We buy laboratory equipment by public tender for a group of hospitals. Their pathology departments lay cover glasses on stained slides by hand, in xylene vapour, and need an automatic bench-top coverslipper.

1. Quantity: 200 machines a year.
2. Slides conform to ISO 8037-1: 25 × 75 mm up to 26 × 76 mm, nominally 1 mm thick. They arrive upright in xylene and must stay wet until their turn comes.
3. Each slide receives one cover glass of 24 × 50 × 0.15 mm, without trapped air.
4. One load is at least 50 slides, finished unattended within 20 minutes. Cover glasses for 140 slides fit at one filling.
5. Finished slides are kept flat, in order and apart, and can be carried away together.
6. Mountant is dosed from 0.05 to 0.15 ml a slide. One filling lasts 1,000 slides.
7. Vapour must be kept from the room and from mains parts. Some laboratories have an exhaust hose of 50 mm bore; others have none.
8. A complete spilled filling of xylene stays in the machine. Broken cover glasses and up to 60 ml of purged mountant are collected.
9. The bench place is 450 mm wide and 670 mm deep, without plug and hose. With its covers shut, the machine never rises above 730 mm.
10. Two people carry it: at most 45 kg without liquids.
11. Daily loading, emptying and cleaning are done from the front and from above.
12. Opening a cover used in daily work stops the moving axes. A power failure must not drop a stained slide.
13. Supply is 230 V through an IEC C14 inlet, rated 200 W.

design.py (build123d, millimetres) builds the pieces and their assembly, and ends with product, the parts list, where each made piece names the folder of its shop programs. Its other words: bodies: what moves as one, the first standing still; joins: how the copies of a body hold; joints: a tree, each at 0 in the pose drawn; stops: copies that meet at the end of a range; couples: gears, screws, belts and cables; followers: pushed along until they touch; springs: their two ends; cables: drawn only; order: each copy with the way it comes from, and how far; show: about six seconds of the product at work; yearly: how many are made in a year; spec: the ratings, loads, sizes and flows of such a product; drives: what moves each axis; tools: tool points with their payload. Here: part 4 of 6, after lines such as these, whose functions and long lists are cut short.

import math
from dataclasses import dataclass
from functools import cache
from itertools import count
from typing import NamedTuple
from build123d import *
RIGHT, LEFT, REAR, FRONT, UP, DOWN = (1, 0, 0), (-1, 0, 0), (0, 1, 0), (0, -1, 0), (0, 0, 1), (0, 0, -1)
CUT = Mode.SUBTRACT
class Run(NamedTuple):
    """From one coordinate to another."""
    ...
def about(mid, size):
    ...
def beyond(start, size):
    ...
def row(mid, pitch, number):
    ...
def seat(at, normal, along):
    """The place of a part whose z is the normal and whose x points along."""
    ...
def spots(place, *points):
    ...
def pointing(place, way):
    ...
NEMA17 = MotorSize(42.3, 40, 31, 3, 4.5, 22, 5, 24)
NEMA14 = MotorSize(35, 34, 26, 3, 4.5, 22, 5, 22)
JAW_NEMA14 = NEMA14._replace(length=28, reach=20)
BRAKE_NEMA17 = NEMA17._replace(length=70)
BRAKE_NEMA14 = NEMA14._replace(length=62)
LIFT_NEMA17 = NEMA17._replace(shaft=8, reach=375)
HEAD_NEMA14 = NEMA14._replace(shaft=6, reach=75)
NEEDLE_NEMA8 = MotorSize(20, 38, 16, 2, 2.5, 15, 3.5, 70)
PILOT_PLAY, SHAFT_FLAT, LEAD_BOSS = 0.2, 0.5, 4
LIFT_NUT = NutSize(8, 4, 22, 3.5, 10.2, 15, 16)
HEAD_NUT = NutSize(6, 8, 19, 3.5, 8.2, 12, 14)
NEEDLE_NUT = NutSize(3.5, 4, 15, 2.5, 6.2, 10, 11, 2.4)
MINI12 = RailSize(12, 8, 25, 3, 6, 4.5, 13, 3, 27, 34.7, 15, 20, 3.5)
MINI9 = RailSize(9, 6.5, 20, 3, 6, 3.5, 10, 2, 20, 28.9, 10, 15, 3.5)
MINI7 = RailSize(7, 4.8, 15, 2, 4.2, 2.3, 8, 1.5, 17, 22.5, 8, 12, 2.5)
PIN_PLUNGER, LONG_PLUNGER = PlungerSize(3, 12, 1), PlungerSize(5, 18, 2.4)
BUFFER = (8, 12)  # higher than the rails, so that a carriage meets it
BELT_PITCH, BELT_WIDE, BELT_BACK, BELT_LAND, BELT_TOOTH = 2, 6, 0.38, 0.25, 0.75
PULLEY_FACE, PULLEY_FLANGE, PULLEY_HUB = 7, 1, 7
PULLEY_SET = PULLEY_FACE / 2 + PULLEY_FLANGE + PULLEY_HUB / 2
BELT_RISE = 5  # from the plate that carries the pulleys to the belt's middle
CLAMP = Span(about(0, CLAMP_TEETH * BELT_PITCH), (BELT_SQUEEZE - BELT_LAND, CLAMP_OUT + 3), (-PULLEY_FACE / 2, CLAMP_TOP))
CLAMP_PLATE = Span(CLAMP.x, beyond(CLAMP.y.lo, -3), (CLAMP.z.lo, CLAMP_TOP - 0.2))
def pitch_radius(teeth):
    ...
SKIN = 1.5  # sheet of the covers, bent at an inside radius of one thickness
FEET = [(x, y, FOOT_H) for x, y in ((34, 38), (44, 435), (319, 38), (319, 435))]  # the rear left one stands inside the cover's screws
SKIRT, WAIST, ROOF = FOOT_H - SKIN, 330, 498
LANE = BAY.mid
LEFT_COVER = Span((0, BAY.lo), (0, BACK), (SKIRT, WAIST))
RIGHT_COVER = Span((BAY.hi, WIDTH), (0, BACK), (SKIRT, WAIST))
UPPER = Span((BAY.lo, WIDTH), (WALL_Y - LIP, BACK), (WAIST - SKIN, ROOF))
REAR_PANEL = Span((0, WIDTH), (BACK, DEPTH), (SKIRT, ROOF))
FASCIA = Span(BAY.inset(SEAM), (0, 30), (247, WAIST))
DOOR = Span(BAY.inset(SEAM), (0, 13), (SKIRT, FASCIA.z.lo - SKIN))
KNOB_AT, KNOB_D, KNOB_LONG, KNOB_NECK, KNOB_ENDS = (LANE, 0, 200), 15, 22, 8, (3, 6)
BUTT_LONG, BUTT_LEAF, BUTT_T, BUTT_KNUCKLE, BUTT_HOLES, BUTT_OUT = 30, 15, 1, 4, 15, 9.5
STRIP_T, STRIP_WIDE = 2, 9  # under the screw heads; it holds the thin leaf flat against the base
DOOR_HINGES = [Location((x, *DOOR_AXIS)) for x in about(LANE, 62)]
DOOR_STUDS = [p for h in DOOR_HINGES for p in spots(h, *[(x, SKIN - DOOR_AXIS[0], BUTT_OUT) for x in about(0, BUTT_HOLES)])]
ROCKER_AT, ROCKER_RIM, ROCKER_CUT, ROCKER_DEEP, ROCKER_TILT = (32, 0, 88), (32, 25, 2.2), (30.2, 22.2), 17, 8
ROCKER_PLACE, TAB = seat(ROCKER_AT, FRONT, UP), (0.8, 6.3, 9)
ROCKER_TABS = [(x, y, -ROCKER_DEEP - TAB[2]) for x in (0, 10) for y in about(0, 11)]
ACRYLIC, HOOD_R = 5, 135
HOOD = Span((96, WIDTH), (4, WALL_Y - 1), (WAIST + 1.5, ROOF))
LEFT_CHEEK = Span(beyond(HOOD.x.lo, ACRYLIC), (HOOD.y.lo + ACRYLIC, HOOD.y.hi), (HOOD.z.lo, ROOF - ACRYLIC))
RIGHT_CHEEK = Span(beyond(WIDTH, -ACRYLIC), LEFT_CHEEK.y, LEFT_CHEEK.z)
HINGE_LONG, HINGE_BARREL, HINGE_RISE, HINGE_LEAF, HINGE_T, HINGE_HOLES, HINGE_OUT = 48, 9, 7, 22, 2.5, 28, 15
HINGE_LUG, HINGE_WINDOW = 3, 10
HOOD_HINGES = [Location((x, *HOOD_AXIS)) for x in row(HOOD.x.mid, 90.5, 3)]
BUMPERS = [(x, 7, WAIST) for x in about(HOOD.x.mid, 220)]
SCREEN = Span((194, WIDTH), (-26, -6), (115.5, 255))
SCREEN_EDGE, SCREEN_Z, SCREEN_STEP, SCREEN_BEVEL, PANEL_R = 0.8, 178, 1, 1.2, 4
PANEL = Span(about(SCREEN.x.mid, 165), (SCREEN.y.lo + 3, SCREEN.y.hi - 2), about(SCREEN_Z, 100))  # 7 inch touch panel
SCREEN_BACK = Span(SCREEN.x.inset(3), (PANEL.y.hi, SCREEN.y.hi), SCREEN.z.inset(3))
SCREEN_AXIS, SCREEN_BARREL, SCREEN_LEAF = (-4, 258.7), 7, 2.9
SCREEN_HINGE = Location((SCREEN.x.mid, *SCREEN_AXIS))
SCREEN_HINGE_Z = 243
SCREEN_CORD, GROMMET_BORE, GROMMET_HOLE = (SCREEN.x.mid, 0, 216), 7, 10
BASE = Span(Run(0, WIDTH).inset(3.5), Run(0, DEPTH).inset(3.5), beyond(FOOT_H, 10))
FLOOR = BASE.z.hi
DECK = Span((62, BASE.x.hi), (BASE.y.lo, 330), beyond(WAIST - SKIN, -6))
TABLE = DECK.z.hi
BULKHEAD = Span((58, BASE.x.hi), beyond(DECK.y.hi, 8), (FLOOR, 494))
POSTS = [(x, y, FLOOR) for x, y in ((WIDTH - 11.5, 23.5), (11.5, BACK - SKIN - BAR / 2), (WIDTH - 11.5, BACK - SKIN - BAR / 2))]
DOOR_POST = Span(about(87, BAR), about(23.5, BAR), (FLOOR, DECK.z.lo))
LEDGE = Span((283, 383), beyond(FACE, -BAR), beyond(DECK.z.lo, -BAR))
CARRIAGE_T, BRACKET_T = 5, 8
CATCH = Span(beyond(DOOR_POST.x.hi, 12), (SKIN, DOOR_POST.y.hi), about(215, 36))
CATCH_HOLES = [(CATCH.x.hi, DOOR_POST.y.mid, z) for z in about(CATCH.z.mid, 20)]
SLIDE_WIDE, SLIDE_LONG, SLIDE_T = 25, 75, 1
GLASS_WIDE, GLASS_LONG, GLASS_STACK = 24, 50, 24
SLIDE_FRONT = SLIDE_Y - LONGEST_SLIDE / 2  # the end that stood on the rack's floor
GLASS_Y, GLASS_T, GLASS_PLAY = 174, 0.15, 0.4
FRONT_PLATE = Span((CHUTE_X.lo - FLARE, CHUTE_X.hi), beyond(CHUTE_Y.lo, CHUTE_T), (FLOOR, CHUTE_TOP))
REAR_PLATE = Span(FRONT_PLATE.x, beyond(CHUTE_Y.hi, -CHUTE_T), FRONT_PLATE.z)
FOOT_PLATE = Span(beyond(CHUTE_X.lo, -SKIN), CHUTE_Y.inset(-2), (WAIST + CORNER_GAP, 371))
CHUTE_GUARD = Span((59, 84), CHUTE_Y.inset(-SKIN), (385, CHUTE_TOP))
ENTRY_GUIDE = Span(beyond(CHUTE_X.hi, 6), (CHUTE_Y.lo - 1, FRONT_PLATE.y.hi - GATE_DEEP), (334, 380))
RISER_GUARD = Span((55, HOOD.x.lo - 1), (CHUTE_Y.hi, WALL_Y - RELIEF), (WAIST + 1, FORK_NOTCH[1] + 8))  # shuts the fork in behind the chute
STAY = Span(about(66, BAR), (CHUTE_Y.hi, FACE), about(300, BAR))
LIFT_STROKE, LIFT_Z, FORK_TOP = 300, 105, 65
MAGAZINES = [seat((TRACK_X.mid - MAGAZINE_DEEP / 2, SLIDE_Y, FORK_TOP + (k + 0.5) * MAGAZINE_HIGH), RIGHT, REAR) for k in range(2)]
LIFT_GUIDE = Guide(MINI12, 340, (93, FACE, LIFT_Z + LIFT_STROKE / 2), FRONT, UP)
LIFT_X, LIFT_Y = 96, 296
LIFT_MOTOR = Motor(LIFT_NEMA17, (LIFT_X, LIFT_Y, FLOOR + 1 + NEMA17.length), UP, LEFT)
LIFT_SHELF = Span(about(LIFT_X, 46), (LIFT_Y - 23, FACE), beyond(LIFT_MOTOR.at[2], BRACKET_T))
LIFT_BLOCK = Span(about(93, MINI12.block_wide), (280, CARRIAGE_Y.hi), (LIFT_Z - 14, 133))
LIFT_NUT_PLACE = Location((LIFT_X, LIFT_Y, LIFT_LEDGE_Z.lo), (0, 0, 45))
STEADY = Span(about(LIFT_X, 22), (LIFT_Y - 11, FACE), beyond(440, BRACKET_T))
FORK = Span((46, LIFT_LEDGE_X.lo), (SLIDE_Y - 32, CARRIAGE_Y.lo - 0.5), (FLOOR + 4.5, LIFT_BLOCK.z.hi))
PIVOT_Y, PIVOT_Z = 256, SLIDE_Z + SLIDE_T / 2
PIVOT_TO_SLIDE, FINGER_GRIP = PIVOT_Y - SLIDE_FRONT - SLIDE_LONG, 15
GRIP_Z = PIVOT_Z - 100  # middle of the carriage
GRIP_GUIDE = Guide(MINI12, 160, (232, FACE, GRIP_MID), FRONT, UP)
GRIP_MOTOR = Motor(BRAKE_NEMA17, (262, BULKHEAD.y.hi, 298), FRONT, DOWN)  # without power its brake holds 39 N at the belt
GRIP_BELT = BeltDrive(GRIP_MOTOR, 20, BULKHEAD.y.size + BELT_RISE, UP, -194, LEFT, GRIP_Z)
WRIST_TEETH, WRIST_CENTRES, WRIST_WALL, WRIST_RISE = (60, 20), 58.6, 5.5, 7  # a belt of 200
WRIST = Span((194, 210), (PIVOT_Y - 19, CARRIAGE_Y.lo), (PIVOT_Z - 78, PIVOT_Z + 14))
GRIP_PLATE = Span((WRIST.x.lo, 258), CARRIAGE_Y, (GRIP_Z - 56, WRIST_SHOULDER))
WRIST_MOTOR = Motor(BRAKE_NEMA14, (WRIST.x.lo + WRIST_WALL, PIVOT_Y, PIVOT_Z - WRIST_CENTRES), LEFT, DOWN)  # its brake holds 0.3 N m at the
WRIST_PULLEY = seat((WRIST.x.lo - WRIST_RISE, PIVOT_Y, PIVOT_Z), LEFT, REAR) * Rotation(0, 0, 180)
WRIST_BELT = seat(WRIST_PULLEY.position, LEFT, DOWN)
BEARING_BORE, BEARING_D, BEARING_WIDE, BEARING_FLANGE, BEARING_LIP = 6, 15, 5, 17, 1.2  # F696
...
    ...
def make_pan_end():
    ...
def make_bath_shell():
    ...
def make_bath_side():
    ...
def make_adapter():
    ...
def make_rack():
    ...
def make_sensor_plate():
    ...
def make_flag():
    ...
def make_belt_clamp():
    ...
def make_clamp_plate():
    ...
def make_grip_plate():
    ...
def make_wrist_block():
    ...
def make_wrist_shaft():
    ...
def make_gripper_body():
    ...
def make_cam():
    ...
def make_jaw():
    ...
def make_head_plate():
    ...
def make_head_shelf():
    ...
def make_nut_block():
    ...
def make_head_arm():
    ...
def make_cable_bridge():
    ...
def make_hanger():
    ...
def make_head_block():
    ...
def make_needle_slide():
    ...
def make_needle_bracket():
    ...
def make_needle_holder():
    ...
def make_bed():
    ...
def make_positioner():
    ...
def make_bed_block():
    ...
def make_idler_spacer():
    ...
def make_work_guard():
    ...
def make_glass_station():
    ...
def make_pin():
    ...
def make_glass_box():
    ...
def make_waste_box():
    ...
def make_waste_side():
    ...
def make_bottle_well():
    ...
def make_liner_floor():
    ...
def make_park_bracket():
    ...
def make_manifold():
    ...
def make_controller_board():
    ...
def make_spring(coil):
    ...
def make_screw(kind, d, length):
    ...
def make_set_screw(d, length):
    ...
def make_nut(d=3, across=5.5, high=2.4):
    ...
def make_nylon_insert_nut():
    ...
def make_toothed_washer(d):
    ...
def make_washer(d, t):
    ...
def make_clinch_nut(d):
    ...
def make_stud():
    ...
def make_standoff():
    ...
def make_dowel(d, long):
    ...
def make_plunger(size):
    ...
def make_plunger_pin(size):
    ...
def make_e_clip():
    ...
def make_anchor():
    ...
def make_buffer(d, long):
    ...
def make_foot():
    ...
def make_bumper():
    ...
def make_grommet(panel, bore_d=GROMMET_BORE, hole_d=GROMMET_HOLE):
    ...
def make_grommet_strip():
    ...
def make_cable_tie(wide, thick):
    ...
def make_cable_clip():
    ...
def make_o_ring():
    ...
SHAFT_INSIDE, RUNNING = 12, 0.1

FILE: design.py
@cache
def make_motor(size):
    cap = size.length * 0.22
    with BuildPart() as motor:
        for z, corner in (((-size.length, 0), 0.15), ((-cap, 0), 0.08), (beyond(-size.length, cap), 0.08)):
            with BuildSketch(Plane.XY.offset(z[0])) as section:
                Rectangle(size.side, size.side)
                chamfer(section.vertices(), size.side * corner)
            extrude(amount=z[1] - z[0])
        disc(size.pilot, (0, 2))
        block(OWN, about(0, size.side * 0.4), beyond(-size.side / 2, -2), about(LEAD_BOSS - size.length, 6))
        disc(size.shaft + RUNNING, (-SHAFT_INSIDE, 2), mode=CUT)
        drill(OWN, [(x, y, 0) for x in about(0, size.holes) for y in about(0, size.holes)], UP, size.screw, size.deep)
    return motor.part


@cache
def make_motor_shaft(size):
    r = size.shaft / 2
    with BuildPart() as shaft:
        turned((0, RUNNING - SHAFT_INSIDE), (r, RUNNING - SHAFT_INSIDE), (r, size.reach - LEAD_IN), (r - LEAD_IN, size.reach), (0, size.reach))
        if size not in (LIFT_NEMA17, HEAD_NEMA14, NEEDLE_NEMA8):
            block(OWN, (r - SHAFT_FLAT, r), about(0, size.shaft), (4, size.reach), CUT)
    return shaft.part


@cache
def make_lead_nut(size):
    with BuildPart() as nut:
        disc(size.flange, (-size.thick, 0))
        disc(size.barrel, (0, size.length - size.thick))
        disc(size.screw + RUNNING, (-size.thick, size.length), mode=CUT)
        drill(OWN, [(x, 0, 0) for x in about(0, size.holes)], UP, size.hole_d, size.thick)
    return nut.part


@cache
def make_rail(guide):
    size, half = guide.size, guide.size.wide / 2
    race = size.high * 0.7
    with BuildPart() as rail:
        with BuildSketch(Plane.YZ):
            rectangle((-half, half), (0, size.high))
            for y in (-half, half):
                with Locations((y, race)):
                    Rectangle(size.high / 6, size.high / 6, rotation=45, mode=CUT)
        extrude(amount=guide.length / 2, both=True)
        tops = [(x, 0, size.high) for x in guide.steps]
        drill(OWN, tops, UP, size.head, size.sink)
        drill(OWN, tops, UP, CLEARANCE[size.screw], size.high)
    return rail.part

@cache
def make_carriage(size):
    with BuildPart() as carriage:
        block(OWN, about(0, size.block_long), about(0, size.block_wide - 0.6), (size.gap, size.top - 0.3))
        block(OWN, about(0, size.along + 2.2 * size.screw), about(0, size.block_wide), (size.gap, size.top))
        block(OWN, about(0, size.block_long), about(0, size.wide + RUNNING), (0, size.high + RUNNING / 2), CUT)
        drill(OWN, [(x, y, size.top) for x in about(0, size.along) for y in about(0, size.across)], UP, size.screw, size.deep)
    return carriage.part


@cache
def make_rod():
    r = (ROD_D - 0.02) / 2
    with BuildPart() as rod:
        turned((0, 0), (r - 0.5, 0), (r, 0.5), (r, ROD_Y.size - 0.5), (r - 0.5, ROD_Y.size), (0, ROD_Y.size))
    return rod.part


@cache
def make_bush(shaft, long):
    bore, seat_r, flange = shaft / 2 + 0.03, shaft / 2 + 1, (shaft + BUSH_FLANGE - ROD_D) / 2
    with BuildPart() as bush:
        turned((bore, 1), (flange, 1), (flange, 0), (seat_r, 0), (seat_r, 1 - long), (bore, 1 - long))
    return bush.part


BEARING_RACE = 4.3  # radius between the rings


@cache
def make_bearing_outer():
    inner = BEARING_LIP - BEARING_WIDE
    with BuildPart() as ring:
        turned((BEARING_RACE + RUNNING / 2, inner), (BEARING_D / 2, inner), (BEARING_D / 2, 0), (BEARING_FLANGE / 2, 0), (BEARING_FLANGE / 2, BEARING_LIP - 0.1),
               (BEARING_RACE + RUNNING / 2, BEARING_LIP - 0.1))
    return ring.part


@cache
def make_bearing_inner():
    with BuildPart() as ring:
        disc(2 * BEARING_RACE, beyond(BEARING_LIP, -BEARING_WIDE))
        disc(BEARING_BORE, beyond(BEARING_LIP, -BEARING_WIDE), mode=CUT)
    return ring.part


def toothed_wheel(teeth):
    r, face = pitch_radius(teeth) - BELT_LAND, about(0, PULLEY_FACE)
    with BuildSketch() as rim:
        Circle(r)
        with PolarLocations(r, teeth):
            Rectangle(2 * BELT_TOOTH, 1.15, mode=CUT)
    extrude(rim.sketch, face.hi, both=True)
    for z in (beyond(face.lo, -PULLEY_FLANGE), beyond(face.hi, PULLEY_FLANGE)):
        disc(math.ceil(2 * r + 3), z)


def hub_size(teeth):
    return {16: 13, 20: 16, 30: 16, 60: 20}[teeth]


@cache
def make_pulley(teeth, bore):
    hub, top = hub_size(teeth), PULLEY_SET + PULLEY_HUB / 2
    with BuildPart() as pulley:
        toothed_wheel(teeth)
        disc(hub, beyond(top, -PULLEY_HUB))
        disc(bore, (-top, top), mode=CUT)
        drill(OWN, [(hub / 2, 0, PULLEY_SET)], RIGHT, 3, hub / 2)
    return pulley.part


@cache
def make_idler(teeth, screw):
    with BuildPart() as idler:
        toothed_wheel(teeth)
        disc(screw + 3 + RUNNING, about(0, 2 * BELT_RISE), mode=CUT)
    return idler.part


@cache
def make_idler_race(screw):
    with BuildPart() as race:
        disc(screw + 3, about(0, 2 * BELT_RISE))
        disc(screw + 0.1, about(0, 2 * BELT_RISE), mode=CUT)
    return race.part


@cache
def make_belt(first, second, centres, ends_at=0):
    """It lies round a wheel at the origin and one along x; its teeth are counted from its ends."""
    a, b = pitch_radius(first), pitch_radius(second)
    lean = math.asin((a - b) / centres)
    run = centres * math.cos(lean)

    def side(out, along, hand):
        return (a + out) * math.sin(lean) + along * math.cos(lean), hand * ((a + out) * math.cos(lean) - along * math.sin(lean))

    def loop(out, steps):
        with BuildLine(mode=Mode.PRIVATE) as line:
            for hand in (1, -1):
                Polyline(side(out, 0, hand), *[side(out - high, along, hand) for along, high in steps], side(out, run, hand))
            ThreePointArc(side(out, 0, 1), (-a - out, 0), side(out, 0, -1))
            ThreePointArc(side(out, run, 1), (centres + b + out, 0), side(out, run, -1))
        return line.edges()

    phase = (ends_at + BELT_PITCH / 2) % BELT_PITCH
    teeth = [(phase + mid + along, high) for mid in range(6, int(run) - 6, BELT_PITCH) for along, high in ((-0.6, 0), (0, BELT_TOOTH), (0.6, 0))]
    with BuildPart() as belt:
        with BuildSketch():
            make_face(loop(BELT_BACK, []))
            make_face(loop(-BELT_LAND, teeth), mode=CUT)
        extrude(amount=BELT_WIDE / 2, both=True)
    return belt.part


# ---------------------------------------------------------------- bought: hinges and catch (the axis is x, through the origin)

def knuckles(long, d, outer):
    """The two ends of a barrel, or the middle that turns between them."""
    middle = about(0, long - 2 * HINGE_LUG if d > BUTT_KNUCKLE else long / 3)
    runs = [(-long / 2, middle.lo - RUNNING), (middle.hi + RUNNING, long / 2)] if outer else [middle]
    for run in runs:
        with Locations(Location((sum(run) / 2, 0, 0), (0, 90, 0))):
            Cylinder(d / 2, run[1] - run[0])
    return runs


def hinge_pin(long, d, outer):
    Cylinder(d / 2 + (0 if outer else RUNNING / 2), long, rotation=(0, 90, 0), mode=Mode.ADD if outer else CUT)


@cache
def make_hood_hinge_leaf(fixed):
    side, z = (1 if fixed else -1), beyond(-HINGE_RISE, HINGE_T)
    with BuildPart() as leaf:
        with BuildSketch(Plane.XY.offset(z.lo)):
            rectangle(about(0, HINGE_LONG), sorted((side * 5.5, side * HINGE_LEAF)), 2)
        extrude(amount=HINGE_T)
        for run in knuckles(HINGE_LONG, HINGE_BARREL, fixed):
            with BuildSketch(Plane.YZ.offset(run[0])):
                outline((side * 0.5, z.lo), (side * 8, z.lo), (side * 8, z.hi), (side * 4, 2), (side * 0.5, 0))
            extrude(amount=run[1] - run[0])
        hinge_pin(HINGE_LONG, 4, fixed)
        block(OWN, about(0, HINGE_WINDOW), beyond(0, side * HINGE_WINDOW), (z.lo, -3), CUT)
        holes = [(x, side * HINGE_OUT, z.hi) for x in about(0, HINGE_HOLES)]
        drill(OWN, holes, UP, CLEARANCE[3], HINGE_T)
        countersink(OWN, holes, UP, 3, HEADS[SUNK][3][0])
    return leaf.part


@cache
def make_screen_hinge_leaf(fixed):
    y = beyond(-SCREEN_AXIS[0], -SCREEN_LEAF) if fixed else beyond(SCREEN.y.hi - SCREEN_AXIS[0], SCREEN_LEAF)
    holes, neck = SCREEN_HINGE_Z - SCREEN_AXIS[1], -SCREEN_BARREL * 0.8
    with BuildPart() as leaf:
        block(OWN, about(0, HINGE_LONG), y, (holes - 5, neck))
        for run in knuckles(HINGE_LONG, SCREEN_BARREL, fixed):
            block(OWN, run, y, (neck, 0))
        hinge_pin(HINGE_LONG, 3, fixed)
        drill(OWN, [(x, y.hi, holes) for x in row(0, 16, 3)], REAR, 3, SCREEN_LEAF)
    return leaf.part


@cache
def make_door_hinge_leaf(fixed):
    face, free = beyond(-BUTT_KNUCKLE / 2, BUTT_T), BUTT_KNUCKLE / 2 + 0.5
    with BuildPart() as leaf:
        block(OWN, about(0, BUTT_LONG), *[face, (free, BUTT_LEAF)][::-1 if fixed else 1])
        for run in knuckles(BUTT_LONG, BUTT_KNUCKLE, fixed):
            block(OWN, run, *[face, (0, free)][::-1 if fixed else 1])
        hinge_pin(BUTT_LONG, 1.9, fixed)
        for x in about(0, BUTT_HOLES):
            drill(OWN, [(x, BUTT_OUT, face.lo) if fixed else (x, face.lo, BUTT_OUT)], DOWN if fixed else FRONT, CLEARANCE[3] if fixed else 5, BUTT_T)
    return leaf.part


@cache
def make_catch():
    s = CATCH
    with BuildPart() as catch:
        block(s, y=(s.y.lo + 2, s.y.hi))
        for x in s.x.inset(2.5):  # pole pieces
            block(s, about(x, 1.5), s.y, s.z.inset(4))
        drill(s, CATCH_HOLES, RIGHT, CLEARANCE[3], s.x.size)
    return catch.part


# ---------------------------------------------------------------- bought: sensors, air and mountant

PORT_STUD, BARB_LONG, AIR_BORE = 4.5, 14, 2


@cache
def make_barrier():
    long, wide, base = BARRIER_BASE
    with BuildPart() as barrier:
        Box(long, wide, base, align=ABOVE)
        Box(long, BARRIER_GAP + 8, BARRIER_HIGH, align=ABOVE)
        block(OWN, about(0, long), about(0, BARRIER_GAP), (base, BARRIER_HIGH), CUT)
        drill(OWN, [(0, y, base) for y in about(0, BARRIER_HOLES)], UP, 3.2, base)
    return barrier.part


@cache
def make_probe():
    with BuildPart() as probe:
        turned((0, 0), (PROBE_D / 2 - 0.5, 0), (PROBE_D / 2, 0.5), (PROBE_D / 2, PROBE_LONG - 2), (1.5, PROBE_LONG - 2), (1.5, PROBE_LONG), (0, PROBE_LONG))
    return probe.part


@cache
def make_beam_sensor():
    thick, wide, high = BEAM_SIZE
    with BuildPart() as sensor:
        block(OWN, (0, thick), about(0, wide), beyond(wide / 2, -high))
        block(OWN, beyond(thick, -1), about(0, BEAM_SLIT[0]), about(0, BEAM_SLIT[1]), CUT)
        drill(OWN, [(thick, 0, z) for z in BEAM_HOLES], RIGHT, 3.2, thick)
    return sensor.part


@cache
def make_hood_switch():
    s = HOOD_SWITCH
    with BuildPart() as switch:
        block(s)
        drill(s, SCREWS["hood switch"].points, UP, 3.2, s.z.size)
    return switch.part


@cache
def make_magnet():
    with BuildPart() as magnet:
        disc(8, (0, 5))
    return magnet.part


def hose_tail(z, at=(0, 0)):
    disc(2.6, beyond(z, 10), at)
    disc(3.4, beyond(z + 5, 2), at)


@cache
def make_barb():
    with BuildPart() as barb:
        disc(PORT_D, (-PORT_STUD, 0))
        hexagon(8, (0, BARB_LONG - 10))
        hose_tail(BARB_LONG - 10)
        disc(AIR_BORE, (-PORT_STUD, BARB_LONG), mode=CUT)
    return barb.part


@cache
def make_cup_fitting():
    (across, high), (d, long) = CUP_HEX, CUP_SPIGOT
    with BuildPart() as fitting:
        disc(PORT_D, (0, PORT_STUD))
        hexagon(across, (-high, 0))
        disc(d, beyond(-high, -long))
        disc(AIR_BORE, (-high - long, PORT_STUD), mode=CUT)
    return fitting.part


@cache
def make_cup():
    """It is pushed onto its fitting once that is tight."""
    r, top, tip = CUP_D / 2, -CUP_HEX[1], -CUP_LONG
    with BuildPart() as cup:
        turned((0, top), (3.5, top), (3.5, -7), (r, -8.5), (2.8, -10), (2.8, -12), (r, tip), (r - 0.6, tip), (2, -12.5), (0, -12.5))
        disc(CUP_SPIGOT[0] - 0.1, beyond(top, -CUP_SPIGOT[1]), mode=CUT)
        disc(AIR_BORE, (tip, top), mode=CUT)
    return cup.part


@cache
def make_valve():
    d, high = VALVE_SIZE
    with BuildPart() as valve:
        disc(PORT_D, (-PORT_STUD, 0))
        turned((0, 0), (d / 2 - 2, 0), (d / 2 - 2, 6), (d / 2, 6), (d / 2, high, 1), (0, high))
        hose_tail(high)
        disc(AIR_BORE, (-PORT_STUD, high + 10), mode=CUT)
    return valve.part


@cache
def make_gauge():
    with BuildPart() as gauge:
        disc(PORT_D, (-PORT_STUD, 0))
        hexagon(12, (0, 6))
        disc(11, (6, 26))
        disc(AIR_BORE, (-PORT_STUD, 3), mode=CUT)
    return gauge.part


NEEDLE_LONG, PUMP_HIGH = NEEDLE_AT[2] - HOLDER_BELOW - NEEDLE_TIP, PUMP_FOOT[2] + PUMP_MOTOR[1] + PUMP_HEAD[1]


@cache
def make_needle():
    with BuildPart() as needle:
        disc(PORT_D, (0, PORT_STUD))
        hexagon(7, (-4, 0))
        disc(1.6, (-NEEDLE_LONG, 0))
        disc(1, (-NEEDLE_LONG, PORT_STUD), mode=CUT)
    return needle.part


@cache
def make_pump():
    with BuildPart() as pump:
        with BuildSketch():
            RectangleRounded(*PUMP_FOOT[:2], 5)
            circles([(x, 0) for x in about(0, PUMP_HOLES)], CLEARANCE[4])
        extrude(amount=PUMP_FOOT[2])
        disc(PUMP_MOTOR[0], beyond(PUMP_FOOT[2], PUMP_MOTOR[1]))
        with BuildSketch(Plane.XY.offset(PUMP_HIGH)):
            RectangleRounded(PUMP_HEAD[0], PUMP_HEAD[0], 6)
        extrude(amount=-PUMP_HEAD[1])
        for y in about(0, PUMP_PORTS):
            hose_tail(PUMP_HIGH, (0, y))
            disc(AIR_BORE, beyond(PUMP_HIGH, 10), (0, y), CUT)
    return pump.part


BOTTLE_WALL, BOTTLE_NECK, CAP_PORTS = 2.5, 45, 20


@cache
def make_bottle():
    r, neck, top, w = BOTTLE_D / 2, BOTTLE_NECK / 2, BOTTLE_HIGH - 3, BOTTLE_WALL
    with BuildPart() as bottle:
        turned((0, 0), (r, 0, 6), (r, top - 42, 14), (neck, top - 26, 5), (neck, top), (neck - w, top), (neck - w, top - 27, 7),
               (r - w, top - 43, 12), (r - w, w, 4), (0, w))
    return bottle.part


@cache
def make_bottle_cap():
    with BuildPart() as cap:
        turned((0, BOTTLE_HIGH), (CAP_D / 2, BOTTLE_HIGH, 2), (CAP_D / 2, BOTTLE_HIGH - CAP_HIGH), (BOTTLE_NECK / 2, BOTTLE_HIGH - CAP_HIGH),
               (BOTTLE_NECK / 2, BOTTLE_HIGH - 3), (0, BOTTLE_HIGH - 3))
        disc(4, (8, BOTTLE_HIGH), (-CAP_PORTS / 2, 0))  # dip tube
        for x in about(0, CAP_PORTS):
            hose_tail(BOTTLE_HIGH, (x, 0))
            disc(AIR_BORE, (0, BOTTLE_HIGH + 10), (x, 0), CUT)
    return cap.part


@cache
def make_vial():
    with BuildPart() as vial:
        disc(VIAL_D, (0, VIAL_HIGH))
        disc(VIAL_D - 2.4, (1.5, VIAL_HIGH), mode=CUT)
    return vial.part


@cache
def make_slide():
    with BuildPart() as slide:
        Box(SLIDE_WIDE, SLIDE_T, SLIDE_LONG, align=ABOVE)
    return slide.part


@cache
def make_cover_glasses():
    with BuildPart() as stack:
        Box(GLASS_WIDE, GLASS_LONG, GLASS_STACK, align=ABOVE)
    return stack.part


# ---------------------------------------------------------------- bought: electrics

@cache
def make_touch_panel():
    with BuildPart() as panel:
        with BuildSketch(PANEL.front()):
            rectangle(PANEL.x, PANEL.z, PANEL_R)
        extrude(amount=PANEL.y.size)
        drill(PANEL, [(SCREEN_CORD[0], PANEL.y.hi, SCREEN_CORD[2])], REAR, 2 * GROMMET_HOLE, 6)  # the socket's well
    return panel.part


@cache
def make_rocker_housing():
    (long, wide, rim), end = ROCKER_RIM, ROCKER_CUT[0] / 2
    with BuildPart() as housing:
        with BuildSketch():
            RectangleRounded(long, wide, 1)
        extrude(amount=rim)
        chamfer(housing.faces().sort_by(Axis.Z)[-1].edges(), 0.5)
        Box(ROCKER_CUT[0] - 0.3, ROCKER_CUT[1] - 0.3, ROCKER_DEEP, align=BELOW)
        with BuildSketch(Plane.XZ):  # snaps
            outline((end - 0.2, -SKIN), (end + 0.5, -SKIN), (end + 0.5, -3), (end - 0.2, -11))
            mirror(about=Plane.YZ)
        extrude(amount=5, both=True)
        block(OWN, about(0, ROCKER_CUT[0] - 5), about(0, ROCKER_CUT[1] - 3.7), (-6, rim), CUT)
        drill(OWN, [(0, ROCKER_CUT[1] / 2 - 0.4, rim / 2)], REAR, 1.3, ROCKER_CUT[1] - 0.8)
        with Locations(*ROCKER_TABS):
            Box(*TAB, align=ABOVE)
    return housing.part


@cache
def make_rocker():
    r, top = ROCKER_CUT[0] / 2 - 2.7, 1.4
    lift = top + r * math.tan(math.radians(ROCKER_TILT))
    with BuildPart() as rocker:
        with BuildSketch(Plane.XZ):
            Circle(r)
            outline((0, top), (r, lift), (r, -2), (-r, -2), (-r, lift), mode=Mode.INTERSECT)
        extrude(amount=ROCKER_CUT[1] / 2 - 2, both=True)
        Cylinder(0.6, ROCKER_CUT[1] - 0.9, rotation=(90, 0, 0))
    return rocker.part


@cache
def make_inlet():
    (wide, high), flange, well = INLET_CUT, 3, 16.5
    with BuildPart() as inlet:
        with BuildSketch():
            RectangleRounded(wide + 3.5, high + 4, 2)
        extrude(amount=flange)
        with BuildSketch():
            RectangleRounded(wide - 0.4, high - 0.4, 2.3)
        extrude(amount=-INLET_DEEP)
        with BuildSketch(Plane.XY.offset(flange)):  # IEC 60320 C14
            outline((-12.3, -3.3), (12.3, -3.3), (12.3, 8.3), (7.3, 13.3), (-7.3, 13.3), (-12.3, 8.3))
        extrude(amount=-well, mode=CUT)
        with Locations(*[(x, y, flange - well) for x, y, _ in INLET_TABS]):
            Box(2, 4, 15, align=ABOVE)
        with Locations(*INLET_TABS):
            Box(*TAB, align=ABOVE)
        with BuildSketch(Plane.XZ):  # snaps
            outline((wide / 2 - 0.5, -SKIN), (wide / 2 + 0.6, -SKIN), (wide / 2 - 0.5, -SKIN - 7))
            mirror(about=Plane.YZ)
        extrude(amount=4, both=True)
        with BuildSketch(Plane.XY.offset(flange)):  # fuse drawer
            rectangle(about(0, 24), about(-10.2, 8))
            rectangle(about(0, 23), about(-10.2, 7), 0, CUT)
        extrude(amount=-1.5, mode=CUT)
    return inlet.part


@cache
def make_supply():
    s, cover = SUPPLY, SUPPLY.y.lo + 14
    with BuildPart() as supply:
        block(s, y=(cover, s.y.hi))
        block(s, beyond(s.x.lo, 4), (s.y.lo, cover))
        block(s, beyond(s.x.lo, 18), (s.y.lo, cover), about(s.z.mid, 88))
        drill(s, SUPPLY_TERMINALS, FRONT, 5, 2)
        with BuildSketch(s.side(s.x.hi)):  # vents
            with Locations(*[(y, s.z.mid) for y in row((cover + s.y.hi) / 2, 12, 14)]):
                Rectangle(4, 80)
        extrude(amount=-1, mode=CUT)
        drill(s, SUPPLY_HOLES, DOWN, 4, 5)
    return supply.part


@cache
def make_ring_terminal(d):
    with BuildPart() as terminal:
        disc(8, (0, 1))
        block(OWN, (0, 9), about(0, 4), (0, 1))
        with Locations(Location((13, 0, 2.2), (0, 90, 0))):
            Cylinder(2.2, 10)
        disc(d + 0.3, (0, 1), mode=CUT)
    return terminal.part


@cache
def make_receptacle():
    """Its sprung rolls grip a tab whose tip is the origin."""
    thick, wide, long = TAB
    with BuildPart() as receptacle:
        with Locations((0, 0, long)):
            Box(*RECEPTACLE, align=BELOW)
        Box(thick - 2 * PRESS, wide, long, align=ABOVE, mode=CUT)
    return receptacle.part


FAN_HUB, FAN_STRUT = 32, 3


@cache
def make_fan_frame():
    with BuildPart() as frame:
        with BuildSketch():
            RectangleRounded(FAN_SIDE, FAN_SIDE, 4)
            Circle(FAN_BORE / 2, mode=CUT)
            circles([(x, y) for x in about(0, FAN_HOLES) for y in about(0, FAN_HOLES)], CLEARANCE[3])
        extrude(amount=FAN_T)
        with BuildSketch():
            Circle(FAN_HUB / 2)
            Rectangle(FAN_SIDE - 2, FAN_STRUT)
            Rectangle(FAN_STRUT, FAN_SIDE - 2)
        extrude(amount=FAN_STRUT)
        disc(8, (0, FAN_T - 8))
    return frame.part


@cache
def make_fan_rotor():
    z = Run(FAN_STRUT + 1, FAN_T - 2)
    with BuildPart() as rotor:
        disc(FAN_HUB, z)
        with PolarLocations(FAN_HUB / 2 + 9, 7):
            with Locations(Location((0, 0, z.mid), (45, 0, 0))):
                Box(22, 22, 1.2)
        disc(8 + RUNNING, (0, FAN_T - 7.9), mode=CUT)
    return rotor.part


@cache
def make_filter():
    s = FILTER
    with BuildPart() as cassette:
        block(s)
        for y in s.y:
            block(s, s.x.inset(FILTER_RIM), about(y, 2 * FILTER_PLENUM), s.z.inset(FILTER_RIM), CUT)
    return cassette.part


# ---------------------------------------------------------------- places of the small parts

def facing(points, way):
    return [Plane(point, z_dir=way).location for point in points]


def screw_places(kind, d, length):
    return [place for s in SCREWS.values() if (s.kind, s.d, s.length) == (kind, d, length) for place in facing(s.points, s.way)]


def dowel_places(size):
    return [place * Location((0, 0, pins.out - size[1])) for pins in DOWELS if pins.size == size for place in facing(pins.points, pins.way)]


def on_flat(place, z, shaft):
    """A set screw of 4 that bears on a shaft's flat."""
    return place * Location((shaft / 2 - SHAFT_FLAT + 4, 0, z), (0, 90, 0))


BELTS = (FEED_BELT, GRIP_BELT, CROSS_BELT, OUT_BELT)
FEED_PULLEY, GRIP_PULLEY, CROSS_PULLEY = (belt.motor.pulley(BRACKET_T + BELT_RISE) for belt in BELTS[:3])
TURN_PULLEY, OUT_PULLEY = WRIST_MOTOR.pulley(WRIST_WALL + WRIST_RISE), OUT_MOTOR.pulley(DECK.z.size + OUT_RISE, flipped=True)
HUB_SCREWS = [*(on_flat(place, PULLEY_SET, NEMA17.shaft) for place in (FEED_PULLEY, GRIP_PULLEY, CROSS_PULLEY, OUT_PULLEY, TURN_PULLEY)),
              on_flat(WRIST_PULLEY, PULLEY_SET, SHAFT_D), on_flat(CAM_PLACE, CAM_SET, JAW_NEMA14.shaft)]
ROD_SCREWS = [seat((x, y, ROD_Z), way, UP) for y in ROD_Y.inset(ROD_STAND.y.size / 2) for x, way in zip(ROD_STAND.x, (LEFT, RIGHT))]
LUG_SCREW = seat((LUG_X.mid, PIVOT_Y - SHAFT_D / 2 + SHAFT_FLAT - 5, PIVOT_Z), FRONT, UP)
BUSHES = [seat((x, y, ROD_Z), way, UP) for y, way in zip(CARRIER.y, (FRONT, REAR)) for x in ROD_X]
ANCHORS = [*(seat(at, FRONT, RIGHT) for at in JAW_ANCHORS), seat(BALANCE_ANCHORS[0], REAR, UP), seat(BALANCE_ANCHORS[1], FRONT, UP)]
JAW_SPRING_PLACE = seat(spots(ANCHORS[0], (ANCHOR_NECK / 2, 0, ANCHOR_EYE))[0], RIGHT, UP)
BALANCE_PLACE = Location(spots(ANCHORS[2], (ANCHOR_NECK / 2, 0, ANCHOR_EYE))[0])
BUFFERS = [place for guide in (GRIP_GUIDE, CROSS_GUIDE, OUT_GUIDE) for place in facing(guide.ends, guide.normal)] + facing(NEEDLE_GUIDE.ends[:1], UP)
DOSING_VALVE = (*NEEDLE_AT[:2], NEEDLE_AT[2] + HOLDER_COLLAR[1])
HOOD_NUTS = [(x, y, ROOF - ACRYLIC - SKIN) for x, y, _ in hinge_holes(-1)]
BACKING_PLATES = [place * Location((0, -HINGE_OUT, -HINGE_RISE - ACRYLIC - SKIN)) for place in HOOD_HINGES]
SLIDES = [Location((LANE, PIVOT_Y, PIVOT_Z - PIVOT_TO_SLIDE - SLIDE_LONG)), Location((BED_X, SLIDE_FRONT + SLIDE_LONG, PIVOT_Z), (90, 0, 0)), *map(Location, WAITING)]
PROBE_NUTS = {name: abs(face - abs(PROBES[name].position.dot(Vector(pointing(PROBES[name], UP)))))
              for name, face in (("wrist", WRIST.x.lo - PROBE_NUT[1]), ("jaws", GRIPPER.y.hi), ("needle", NEEDLE_BRACKET.y.hi), ("glass", HEAD_TOP),
                                 ("slide", DECK.z.lo), ("magazine", REAR_PLATE.y.hi), ("stroke", NEEDLE_BRACKET.y.hi))}
RECEPTACLES = [place * Location(tab) for place, tabs in ((ROCKER_PLACE, ROCKER_TABS), (INLET_PLACE, INLET_TABS)) for tab in tabs]
LARGE_WASHERS = [place * Location((0, 0, -LARGE_WASHER[1])) for s in SCREWS.values() if s.wide for place in facing(s.points, s.way)]
BARRIER_SPACERS = [Location((x, y, TABLE)) for x, y, _ in SCREWS["out barrier"].points]
ROOF_NUTS = [(x, y, ROOF - SKIN) for x, y, _ in hinge_holes(1)]
ROCKER_PIVOT = ROCKER_PLACE * Location((0, 0, ROCKER_RIM[2] / 2))

if __name__ == "__main__":
    assembly = Compound(children=[
        LEFT_COVER.place * make_left_cover(),  # Left cover-1
        RIGHT_COVER.place * make_right_cover(),  # Right cover-1
        UPPER.place * make_upper_housing(),  # Upper housing-1
        REAR_PANEL.place * make_rear_panel(),  # Rear panel-1
        FASCIA.place * make_fascia(),  # Fascia-1
        DOOR.place * make_door(),  # Door-1
        *[place * Location((0, BUTT_OUT, -BUTT_KNUCKLE / 2 - STRIP_T)) * make_hinge_strip() for place in DOOR_HINGES],  # Hinge strip
        seat(KNOB_AT, FRONT, RIGHT) * make_knob(),  # Knob-1
        HOOD.place * make_hood_shell(),  # Hood shell-1
        LEFT_CHEEK.place * make_left_cheek(),  # Left cheek-1
        RIGHT_CHEEK.place * make_right_cheek(),  # Right cheek-1
        *[place * make_backing_plate() for place in BACKING_PLATES],  # Backing plate
        SCREEN.place * make_screen_case(),  # Screen case-1
        SCREEN_BACK.place * make_screen_back(),  # Screen back-1
        FILTER_BOX.place * make_filter_box(),  # Filter box-1
        FILTER_COVER.place * make_filter_cover(),  # Filter cover-1
        seat(SPIGOT_AT, REAR, RIGHT) * make_tube(SPIGOT_D, SPIGOT_LONG),  # Spigot-1
        DUCT.place * make_duct(),  # Duct-1

        DUCT_WALL.place * make_duct_wall(),  # Duct wall-1
        PARTITION.place * make_partition(),  # Partition-1
        BASE.place * make_base(),  # Base-1
        BULKHEAD.place * make_bulkhead(),  # Bulkhead-1
        DECK.place * make_deck(),  # Deck-1
        *[Location(at) * make_post() for at in POSTS],  # Post
        DOOR_POST.place * make_door_post(),  # Door post-1
        LEDGE.place * make_ledge(),  # Ledge-1
        STAY.place * make_stay(),  # Stay-1
        FRONT_PLATE.place * make_front_chute_plate(),  # Front chute plate-1
        REAR_PLATE.place * make_rear_chute_plate(),  # Rear chute plate-1
        FOOT_PLATE.place * make_foot_plate(),  # Foot plate-1
        ENTRY_GUIDE.place * make_entry_guide(),  # Entry guide-1
        CHUTE_GUARD.place * make_chute_guard(),  # Chute guard-1
        RISER_GUARD.place * make_riser_guard(),  # Riser guard-1
        *[place * make_magazine() for place in MAGAZINES],  # Magazine
        LIFT_SHELF.place * make_lift_shelf(),  # Lift shelf-1
        LIFT_BLOCK.place * make_lift_block(),  # Lift block-1
        STEADY.place * make_steady(),  # Steady-1
        FORK.place * make_fork(),  # Fork-1
        *[place * make_rod_stand() for place in ROD_STANDS],  # Rod stand
        MOTOR_STAND.place * make_motor_stand(),  # Motor stand-1
        IDLER_STAND.place * make_idler_stand(),  # Idler stand-1
        CARRIER.place * make_carrier(),  # Carrier-1
        TRAY.place * make_tray(),  # Tray-1
        PAN.place * make_drip_pan(),  # Drip pan-1
        *[Location((0, y, 0)) * PAN_END.place * make_pan_end() for y in (0, PAN.y.size + THIN)],  # Pan end
        BATH.place * make_bath_shell(),  # Bath shell-1
        *[Location((x, 0, 0)) * BATH_SIDE.place * make_bath_side() for x in (0, BATH.x.size + THIN)],  # Bath side
        ADAPTER.place * make_adapter(),  # Adapter-1
        *[place * make_rack() for place in RACKS],  # Rack
        *[place * SENSOR_PLATE.place * make_sensor_plate() for place in (Location(), ACROSS_LANE)],  # Sensor plate
        *[place * make_flag() for place in FLAGS.values()],  # Flag
        *[belt.clamp * CLAMP.place * make_belt_clamp() for belt in BELTS],  # Belt clamp
        *[belt.clamp * CLAMP_PLATE.place * make_clamp_plate() for belt in BELTS],  # Clamp plate
        GRIP_PLATE.place * make_grip_plate(),  # Grip plate-1
        WRIST.place * make_wrist_block(),  # Wrist block-1
        SHAFT_PLACE * make_wrist_shaft(),  # Wrist shaft-1
        GRIPPER.place * make_gripper_body(),  # Gripper body-1
        CAM_PLACE * make_cam(),  # Cam-1
        *[place * make_jaw() for place in JAWS],  # Jaw
        JAW_SPRING_PLACE * make_spring(JAW_SPRING),  # Jaw spring-1
        BALANCE_PLACE * make_spring(BALANCE_SPRING),  # Balance spring-1
        HEAD_PLATE.place * make_head_plate(),  # Head plate-1
        HEAD_SHELF.place * make_head_shelf(),  # Head shelf-1
        NUT_BLOCK.place * make_nut_block(),  # Nut block-1
        ARM.place * make_head_arm(),  # Head arm-1
        BRIDGE.place * make_cable_bridge(),  # Cable bridge-1
        HANGER.place * make_hanger(),  # Hanger-1
        HEAD_BLOCK.place * make_head_block(),  # Head block-1
        Location(ROCK_SPRING_AT) * make_spring(ROCK_SPRING),  # Head spring-1
        NEEDLE_SLIDE.place * make_needle_slide(),  # Needle slide-1
        NEEDLE_BRACKET.place * make_needle_bracket(),  # Needle bracket-1
        Location(NEEDLE_AT) * make_needle_holder(),  # Needle holder-1
        BED.place * make_bed(),  # Bed-1
        BED_BLOCK.place * make_bed_block(),  # Bed block-1
        POSITIONER.place * make_positioner(),  # Positioner-1
        Location((*OUT_BELT.idler_at[:2], TABLE)) * make_idler_spacer(),  # Idler spacer-1
        WORK_GUARD.place * make_work_guard(),  # Work guard-1
        STATION.place * make_glass_station(),  # Glass station-1
        *[Location(at) * make_pin() for at in PINS],  # Station pin
        GLASS_BOX.place * make_glass_box(),  # Glass box-1
        WASTE_BOX.place * make_waste_box(),  # Waste box-1
        *[Location((x, 0, 0)) * WASTE_SIDE.place * make_waste_side() for x in (0, WASTE_BOX.x.size + THIN)],  # Waste side
        BOTTLE_WELL.place * make_bottle_well(),  # Bottle well-1
        Location(BOTTLE_AT) * make_tube(LINER_D, TABLE - BOTTLE_AT[2]),  # Liner wall-1
        Location(BOTTLE_AT) * make_liner_floor(),  # Liner floor-1
        PARK.place * make_park_bracket(),  # Park bracket-1
        MANIFOLD.place * make_manifold(),  # Manifold-1
        BOARD.place * make_controller_board(),  # Controller board-1
        *[motor.place * make_motor(NEMA17) for motor in (FEED_MOTOR, CROSS_MOTOR)],  # Large motor
        *[motor.place * make_motor_shaft(NEMA17) for motor in (FEED_MOTOR, CROSS_MOTOR)],  # Large rotor
        GRIP_MOTOR.place * make_motor(BRAKE_NEMA17),  # Brake motor-1
        GRIP_MOTOR.place * make_motor_shaft(BRAKE_NEMA17),  # Brake motor rotor-1
        OUT_MOTOR.place * make_motor(NEMA14),  # Medium motor-1
        OUT_MOTOR.place * make_motor_shaft(NEMA14),  # Medium rotor-1
        WRIST_MOTOR.place * make_motor(BRAKE_NEMA14),  # Wrist motor-1
        WRIST_MOTOR.place * make_motor_shaft(BRAKE_NEMA14),  # Wrist rotor-1
        JAW_MOTOR.place * make_motor(JAW_NEMA14),  # Jaw motor-1
        JAW_MOTOR.place * make_motor_shaft(JAW_NEMA14),  # Jaw rotor-1
        LIFT_MOTOR.place * make_motor(LIFT_NEMA17),  # Lift motor-1
        LIFT_MOTOR.place * make_motor_shaft(LIFT_NEMA17),  # Lift lead screw-1
        LIFT_NUT_PLACE * make_lead_nut(LIFT_NUT),  # Lift nut-1
        HEAD_MOTOR.place * make_motor(HEAD_NEMA14),  # Head motor-1
        HEAD_MOTOR.place * make_motor_shaft(HEAD_NEMA14),  # Head lead screw-1
        HEAD_NUT_PLACE * make_lead_nut(HEAD_NUT),  # Head nut-1
        NEEDLE_MOTOR.place * make_motor(NEEDLE_NEMA8),  # Needle motor-1
        NEEDLE_MOTOR.place * make_motor_shaft(NEEDLE_NEMA8),  # Needle lead screw-1
        NEEDLE_NUT_PLACE * make_lead_nut(NEEDLE_NUT),  # Needle nut-1
        LIFT_GUIDE.place * make_rail(LIFT_GUIDE),  # Lift rail-1
        LIFT_GUIDE.block(LIFT_Z) * make_carriage(MINI12),  # Lift carriage-1
        GRIP_GUIDE.place * make_rail(GRIP_GUIDE),  # Grip rail-1
        GRIP_GUIDE.block(GRIP_Z) * make_carriage(MINI12),  # Grip carriage-1
        CROSS_GUIDE.place * make_rail(CROSS_GUIDE),  # Cross rail-1
        CROSS_GUIDE.block(CROSS_X) * make_carriage(MINI12),  # Cross carriage-1
        HEAD_GUIDE.place * make_rail(HEAD_GUIDE),  # Head rail-1
        HEAD_GUIDE.block(HEAD_Z) * make_carriage(MINI9),  # Head carriage-1
        OUT_GUIDE.place * make_rail(OUT_GUIDE),  # Out rail-1
        OUT_GUIDE.block(OUT_X) * make_carriage(MINI9),  # Out carriage-1
        NEEDLE_GUIDE.place * make_rail(NEEDLE_GUIDE),  # Needle rail-1
        NEEDLE_GUIDE.block(NEEDLE_Y) * make_carriage(MINI7),  # Needle carriage-1
        JAW_GUIDE.place * make_rail(JAW_GUIDE),  # Jaw rail-1
        *[JAW_GUIDE.block(LANE + x) * make_carriage(MINI7) for x in (JAW_BLOCK, -JAW_BLOCK)],  # Jaw carriage
        *[seat((x, ROD_Y.lo, ROD_Z), REAR, UP) * make_rod() for x in ROD_X],  # Guide rod
        *[place * make_bush(ROD_D, BUSH_LONG) for place in BUSHES],  # Carrier bush
        Location((LIFT_X, LIFT_Y, STEADY.z.hi)) * make_bush(LIFT_NUT.screw, BRACKET_T),  # Steady bush-1
        *[seat((*at, DECK.z.lo), DOWN, RIGHT) * make_bush(LEAD_HOLE, DECK.z.size + 1) for at in DECK_BUSHES],  # Cable bush
        *[place * make_bearing_outer() for place in BEARINGS],  # Bearing outer ring
        *[place * make_bearing_inner() for place in BEARINGS],  # Bearing inner ring
        SHAFT_PLACE * Location((0, 0, SHAFT_GROOVE.lo)) * make_e_clip(),  # E-clip-1
        FEED_PULLEY * make_pulley(FEED_BELT.teeth, NEMA17.shaft),  # Feed pulley-1
        *[place * make_pulley(GRIP_BELT.teeth, NEMA17.shaft) for place in (GRIP_PULLEY, CROSS_PULLEY, TURN_PULLEY)],  # Pulley
        OUT_PULLEY * make_pulley(OUT_BELT.teeth, NEMA14.shaft),  # Out pulley-1
        WRIST_PULLEY * make_pulley(WRIST_TEETH[0], SHAFT_D),  # Wrist pulley-1
        FEED_BELT.idler * make_idler(FEED_BELT.teeth, 5),  # Feed idler-1
        FEED_BELT.idler * make_idler_race(5),  # Feed idler race-1
        *[belt.idler * make_idler(belt.teeth, 5) for belt in (GRIP_BELT, CROSS_BELT)],  # Idler
        *[belt.idler * make_idler_race(5) for belt in (GRIP_BELT, CROSS_BELT)],  # Idler race
        OUT_BELT.idler * make_idler(OUT_BELT.teeth, 3),  # Out idler-1
        OUT_BELT.idler * make_idler_race(3),  # Out idler race-1
        FEED_BELT.belt * make_belt(*FEED_BELT.sizes),  # Feed belt-1
        GRIP_BELT.belt * make_belt(*GRIP_BELT.sizes),  # Grip belt-1
        CROSS_BELT.belt * make_belt(*CROSS_BELT.sizes),  # Cross belt-1
        OUT_BELT.belt * make_belt(*OUT_BELT.sizes),  # Out belt-1
        WRIST_BELT * make_belt(*WRIST_TEETH, WRIST_CENTRES),  # Wrist belt-1
        *[place * make_anchor() for place in ANCHORS],  # Spring anchor
        *[place * make_buffer(*BUFFER) for place in BUFFERS],  # Buffer
        *[place * ROD_STAND.place.inverse() * seat(FEED_BUFFER, REAR, UP) * make_buffer(10, FEED_BUFFER_LONG) for place in ROD_STANDS],  # Feed buffer
        *[seat((HEAD_X - ROCK_PIN[1] / 2, ROCK_Y, z), RIGHT, UP) * make_dowel(*ROCK_PIN) for z in (ROCK_Z, STOP_Z)],  # Dowel
        *[place * make_dowel(*FRAME_DOWEL) for place in dowel_places(FRAME_DOWEL)],  # Frame dowel
        *[place * make_dowel(*ARM_DOWEL) for place in dowel_places(ARM_DOWEL)],  # Arm dowel
        PUSHER * make_plunger(PIN_PLUNGER),  # Spring plunger-1
        PUSHER * Location((0, 0, PUSHER_OUT)) * make_plunger_pin(PIN_PLUNGER),  # Plunger pin-1
        BATH_PLUNGER * make_plunger(LONG_PLUNGER),  # Bath plunger-1
        BATH_PLUNGER * Location((0, 0, SEAT_END_PLAY)) * make_plunger_pin(LONG_PLUNGER),  # Bath plunger pin-1
        *[place * make_barrier() for place in BARRIERS.values()],  # Light barrier
        *[place * make_washer(*BARRIER_SPACER) for place in BARRIER_SPACERS],  # Barrier spacer
        *[PROBES[name] * make_probe() for name in ("wrist", "jaws", "needle", "stroke")],  # Proximity switch
        *[PROBES[name] * make_probe() for name in ("glass", "slide", "magazine")],  # Reflex sensor
        BEAM_PLACE * make_beam_sensor(),  # Beam sender-1
        ACROSS_LANE * BEAM_PLACE * make_beam_sensor(),  # Beam receiver-1
        HOOD_SWITCH.place * make_hood_switch(),  # Hood switch-1
        seat(HOOD_MAGNET, LEFT, UP) * make_magnet(),  # Magnet-1
        CATCH.place * make_catch(),  # Door catch-1
        *[Location(at) * make_cup() for at in CUPS],  # Suction cup
        *[Location(at) * make_cup_fitting() for at in CUPS],  # Cup fitting
        *[Location(at) * make_barb() for at in (HEAD_BARB, *AIR_BARBS)],  # Hose barb
        *[Location(at) * make_valve() for at in AIR_VALVES],  # Air valve
        Location(DOSING_VALVE) * make_valve(),  # Dosing valve-1
        *[Location(at) * make_gauge() for at in AIR_GAUGES],  # Pressure sensor
        Location((*NEEDLE_AT[:2], NEEDLE_AT[2] - HOLDER_BELOW)) * make_needle(),  # Needle-1
        *[Location(at) * make_pump() for at in PUMPS],  # Pump
        Location(BOTTLE_AT) * make_bottle(),  # Bottle-1
        Location(BOTTLE_AT) * make_bottle_cap(),  # Bottle cap-1
        Location(NEEDLE_AT) * Location((0, 0, HOLDER_GROOVE.mid)) * make_o_ring(),  # O-ring-1
        Location(VIAL_AT) * make_vial(),  # Vial-1
        *[place * make_slide() for place in SLIDES],  # Microscope slide
        Location((GLASS_BOX.x.mid, GLASS_Y, STACK_Z)) * make_cover_glasses(),  # Cover glasses-1
        PANEL.place * make_touch_panel(),  # Touch panel-1
        ROCKER_PLACE * make_rocker_housing(),  # Mains switch-1
        ROCKER_PIVOT * Rotation(0, -ROCKER_TILT, 0) * make_rocker(),  # Rocker-1
        INLET_PLACE * make_inlet(),  # Mains inlet-1
        SUPPLY.place * make_supply(),  # Power supply-1
        *[place * make_receptacle() for place in RECEPTACLES],  # Receptacle
        *[place * make_ring_terminal(4) for place in EARTH_POINTS],  # Earth terminal
        *[place * Location((0, 0, 1)) * make_toothed_washer(4) for place in EARTH_POINTS],  # Toothed washer M4
        *[place * Location((0, 0, 1)) * make_ring_terminal(3) for place in EARTH_STUDS],  # Panel earth terminal

        *[place * Location((0, 0, 2)) * make_toothed_washer(3) for place in EARTH_STUDS],  # Toothed washer M3
        *[place * Location((0, 0, 2.5)) * make_nut() for place in EARTH_STUDS],  # Earth nut
        *[PROBES[name] * Location((0, 0, z)) * make_nut(PROBE_D, *PROBE_NUT) for name, z in PROBE_NUTS.items()],  # Lock nut
        FAN_PLACE * make_fan_frame(),  # Fan frame-1
        FAN_PLACE * make_fan_rotor(),  # Fan rotor-1
        FILTER.place * make_filter(),  # Carbon filter-1
        seat(SCREEN_CORD, FRONT, RIGHT) * make_grommet(SKIN),  # Cover grommet-1
        seat((SCREEN_CORD[0], SCREEN.y.hi, SCREEN_CORD[2]), REAR, RIGHT) * make_grommet(SCREEN_BACK.y.size),  # Screen grommet-1
        seat(DUCT_CORD, RIGHT, REAR) * make_grommet(THIN, DUCT_BORE, DUCT_HOLE),  # Duct grommet-1
        BULKHEAD.place * make_grommet_strip(),  # Grommet strip-1
        TIES["Arm"][0] * make_cable_tie(*TIES["Arm"][1:]),  # Arm cable tie-1
        TIES["Bridge"][0] * make_cable_tie(*TIES["Bridge"][1:]),  # Bridge cable tie-1
        TIES["Gripper"][0] * make_cable_tie(*TIES["Gripper"][1:]),  # Gripper cable tie-1
        TIES["Duct"][0] * make_cable_tie(*TIES["Duct"][1:]),  # Duct cable tie-1
        *[place * make_cable_clip() for place in (CLIP_PLACE, *MAINS_CLIPS)],  # Cable clip
        *[place * make_hood_hinge_leaf(True) for place in HOOD_HINGES],  # Hood hinge base
        *[place * make_hood_hinge_leaf(False) for place in HOOD_HINGES],  # Hood hinge leaf
        SCREEN_HINGE * make_screen_hinge_leaf(True),  # Screen hinge base-1
        SCREEN_HINGE * make_screen_hinge_leaf(False),  # Screen hinge leaf-1
        *[place * make_door_hinge_leaf(True) for place in DOOR_HINGES],  # Door hinge base
        *[place * make_door_hinge_leaf(False) for place in DOOR_HINGES],  # Door hinge leaf
        *[Location(at) * make_foot() for at in FEET],  # Foot
        *[place * make_bumper() for place in facing(BUMPERS, DOWN)],  # Hood bumper
        *[Location((x, y, FLOOR)) * make_standoff() for x, y in BOARD_HOLES],  # Standoff
        *[place * make_stud() for place in (*facing(DOOR_STUDS, REAR), *EARTH_STUDS)],  # Weld stud
        *[place * make_clinch_nut(3) for at, way in ((ROOF_NUTS, DOWN), (FAN_NUTS, REAR), (EAR_NUTS, FRONT), (DUCT_NUTS, LEFT)) for place in facing(at, way)],  # Clinch nut M3
        *[place * make_clinch_nut(4) for place in facing(UPPER_NUTS, FRONT)],  # Clinch nut M4
        *[place * Location((0, 0, BUTT_T)) * make_washer(*WASHER) for place in facing(DOOR_STUDS, REAR)],  # Washer
        *[place * make_washer(*LARGE_WASHER) for place in LARGE_WASHERS],  # Large washer
        *[place * Location((0, 0, up)) * make_nylon_insert_nut() for at, way, up in ((HOOD_NUTS, DOWN, 0), (DOOR_STUDS, REAR, BUTT_T + WASHER[1])) for place in facing(at, way)],  # Nut
        *[place * make_set_screw(3, 4) for place in HUB_SCREWS],  # Set screw M3x4
        *[place * make_set_screw(4, 5) for place in (*ROD_SCREWS, LUG_SCREW)],  # Set screw M4x5
        seat((HEAD_X, HEAD_BLOCK.y.lo, GALLERY_Z), FRONT, UP) * make_set_screw(GALLERY_PLUG, 4),  # Head plug-1
        *[seat((x, MANIFOLD.y.mid, MANIFOLD.z.mid), way, UP) * make_set_screw(PORT_D, 5) for x, way in zip(MANIFOLD.x, (LEFT, RIGHT))],  # Manifold plug
        *[place * make_screw(CAP, 2, 6) for place in screw_places(CAP, 2, 6)],  # Cap screw M2x6
        *[place * make_screw(CAP, 2, 8) for place in screw_places(CAP, 2, 8)],  # Cap screw M2x8
        *[place * make_screw(CAP, 2, 10) for place in screw_places(CAP, 2, 10)],  # Cap screw M2x10
        *[place * make_screw(CAP, 2, 20) for place in screw_places(CAP, 2, 20)],  # Cap screw M2x20
        *[place * make_screw(CAP, 3, 6) for place in screw_places(CAP, 3, 6)],  # Cap screw M3x6
        *[place * make_screw(CAP, 3, 8) for place in screw_places(CAP, 3, 8)],  # Cap screw M3x8
        *[place * make_screw(CAP, 3, 10) for place in screw_places(CAP, 3, 10)],  # Cap screw M3x10
        *[place * make_screw(CAP, 3, 12) for place in screw_places(CAP, 3, 12)],  # Cap screw M3x12
        *[place * make_screw(CAP, 3, 14) for place in screw_places(CAP, 3, 14)],  # Cap screw M3x14
        *[place * make_screw(CAP, 3, 16) for place in screw_places(CAP, 3, 16)],  # Cap screw M3x16
        *[place * make_screw(CAP, 3, 20) for place in screw_places(CAP, 3, 20)],  # Cap screw M3x20
        *[place * make_screw(CAP, 3, 25) for place in screw_places(CAP, 3, 25)],  # Cap screw M3x25
        *[place * make_screw(CAP, 3, 30) for place in screw_places(CAP, 3, 30)],  # Cap screw M3x30
        *[place * make_screw(CAP, 3, 35) for place in screw_places(CAP, 3, 35)],  # Cap screw M3x35
        *[place * make_screw(CAP, 3, 45) for place in screw_places(CAP, 3, 45)],  # Cap screw M3x45
        *[place * make_screw(CAP, 4, 10) for place in screw_places(CAP, 4, 10)],  # Cap screw M4x10
        *[place * make_screw(CAP, 4, 12) for place in screw_places(CAP, 4, 12)],  # Cap screw M4x12
        *[place * make_screw(CAP, 4, 14) for place in screw_places(CAP, 4, 14)],  # Cap screw M4x14
        *[place * make_screw(CAP, 4, 16) for place in screw_places(CAP, 4, 16)],  # Cap screw M4x16
        *[place * make_screw(CAP, 4, 20) for place in screw_places(CAP, 4, 20)],  # Cap screw M4x20
        *[place * make_screw(CAP, 5, 16) for place in screw_places(CAP, 5, 16)],  # Cap screw M5x16
        *[place * make_screw(BUTTON, 3, 4) for place in screw_places(BUTTON, 3, 4)],  # Button screw M3x4
        *[place * make_screw(BUTTON, 3, 5) for place in screw_places(BUTTON, 3, 5)],  # Button screw M3x5
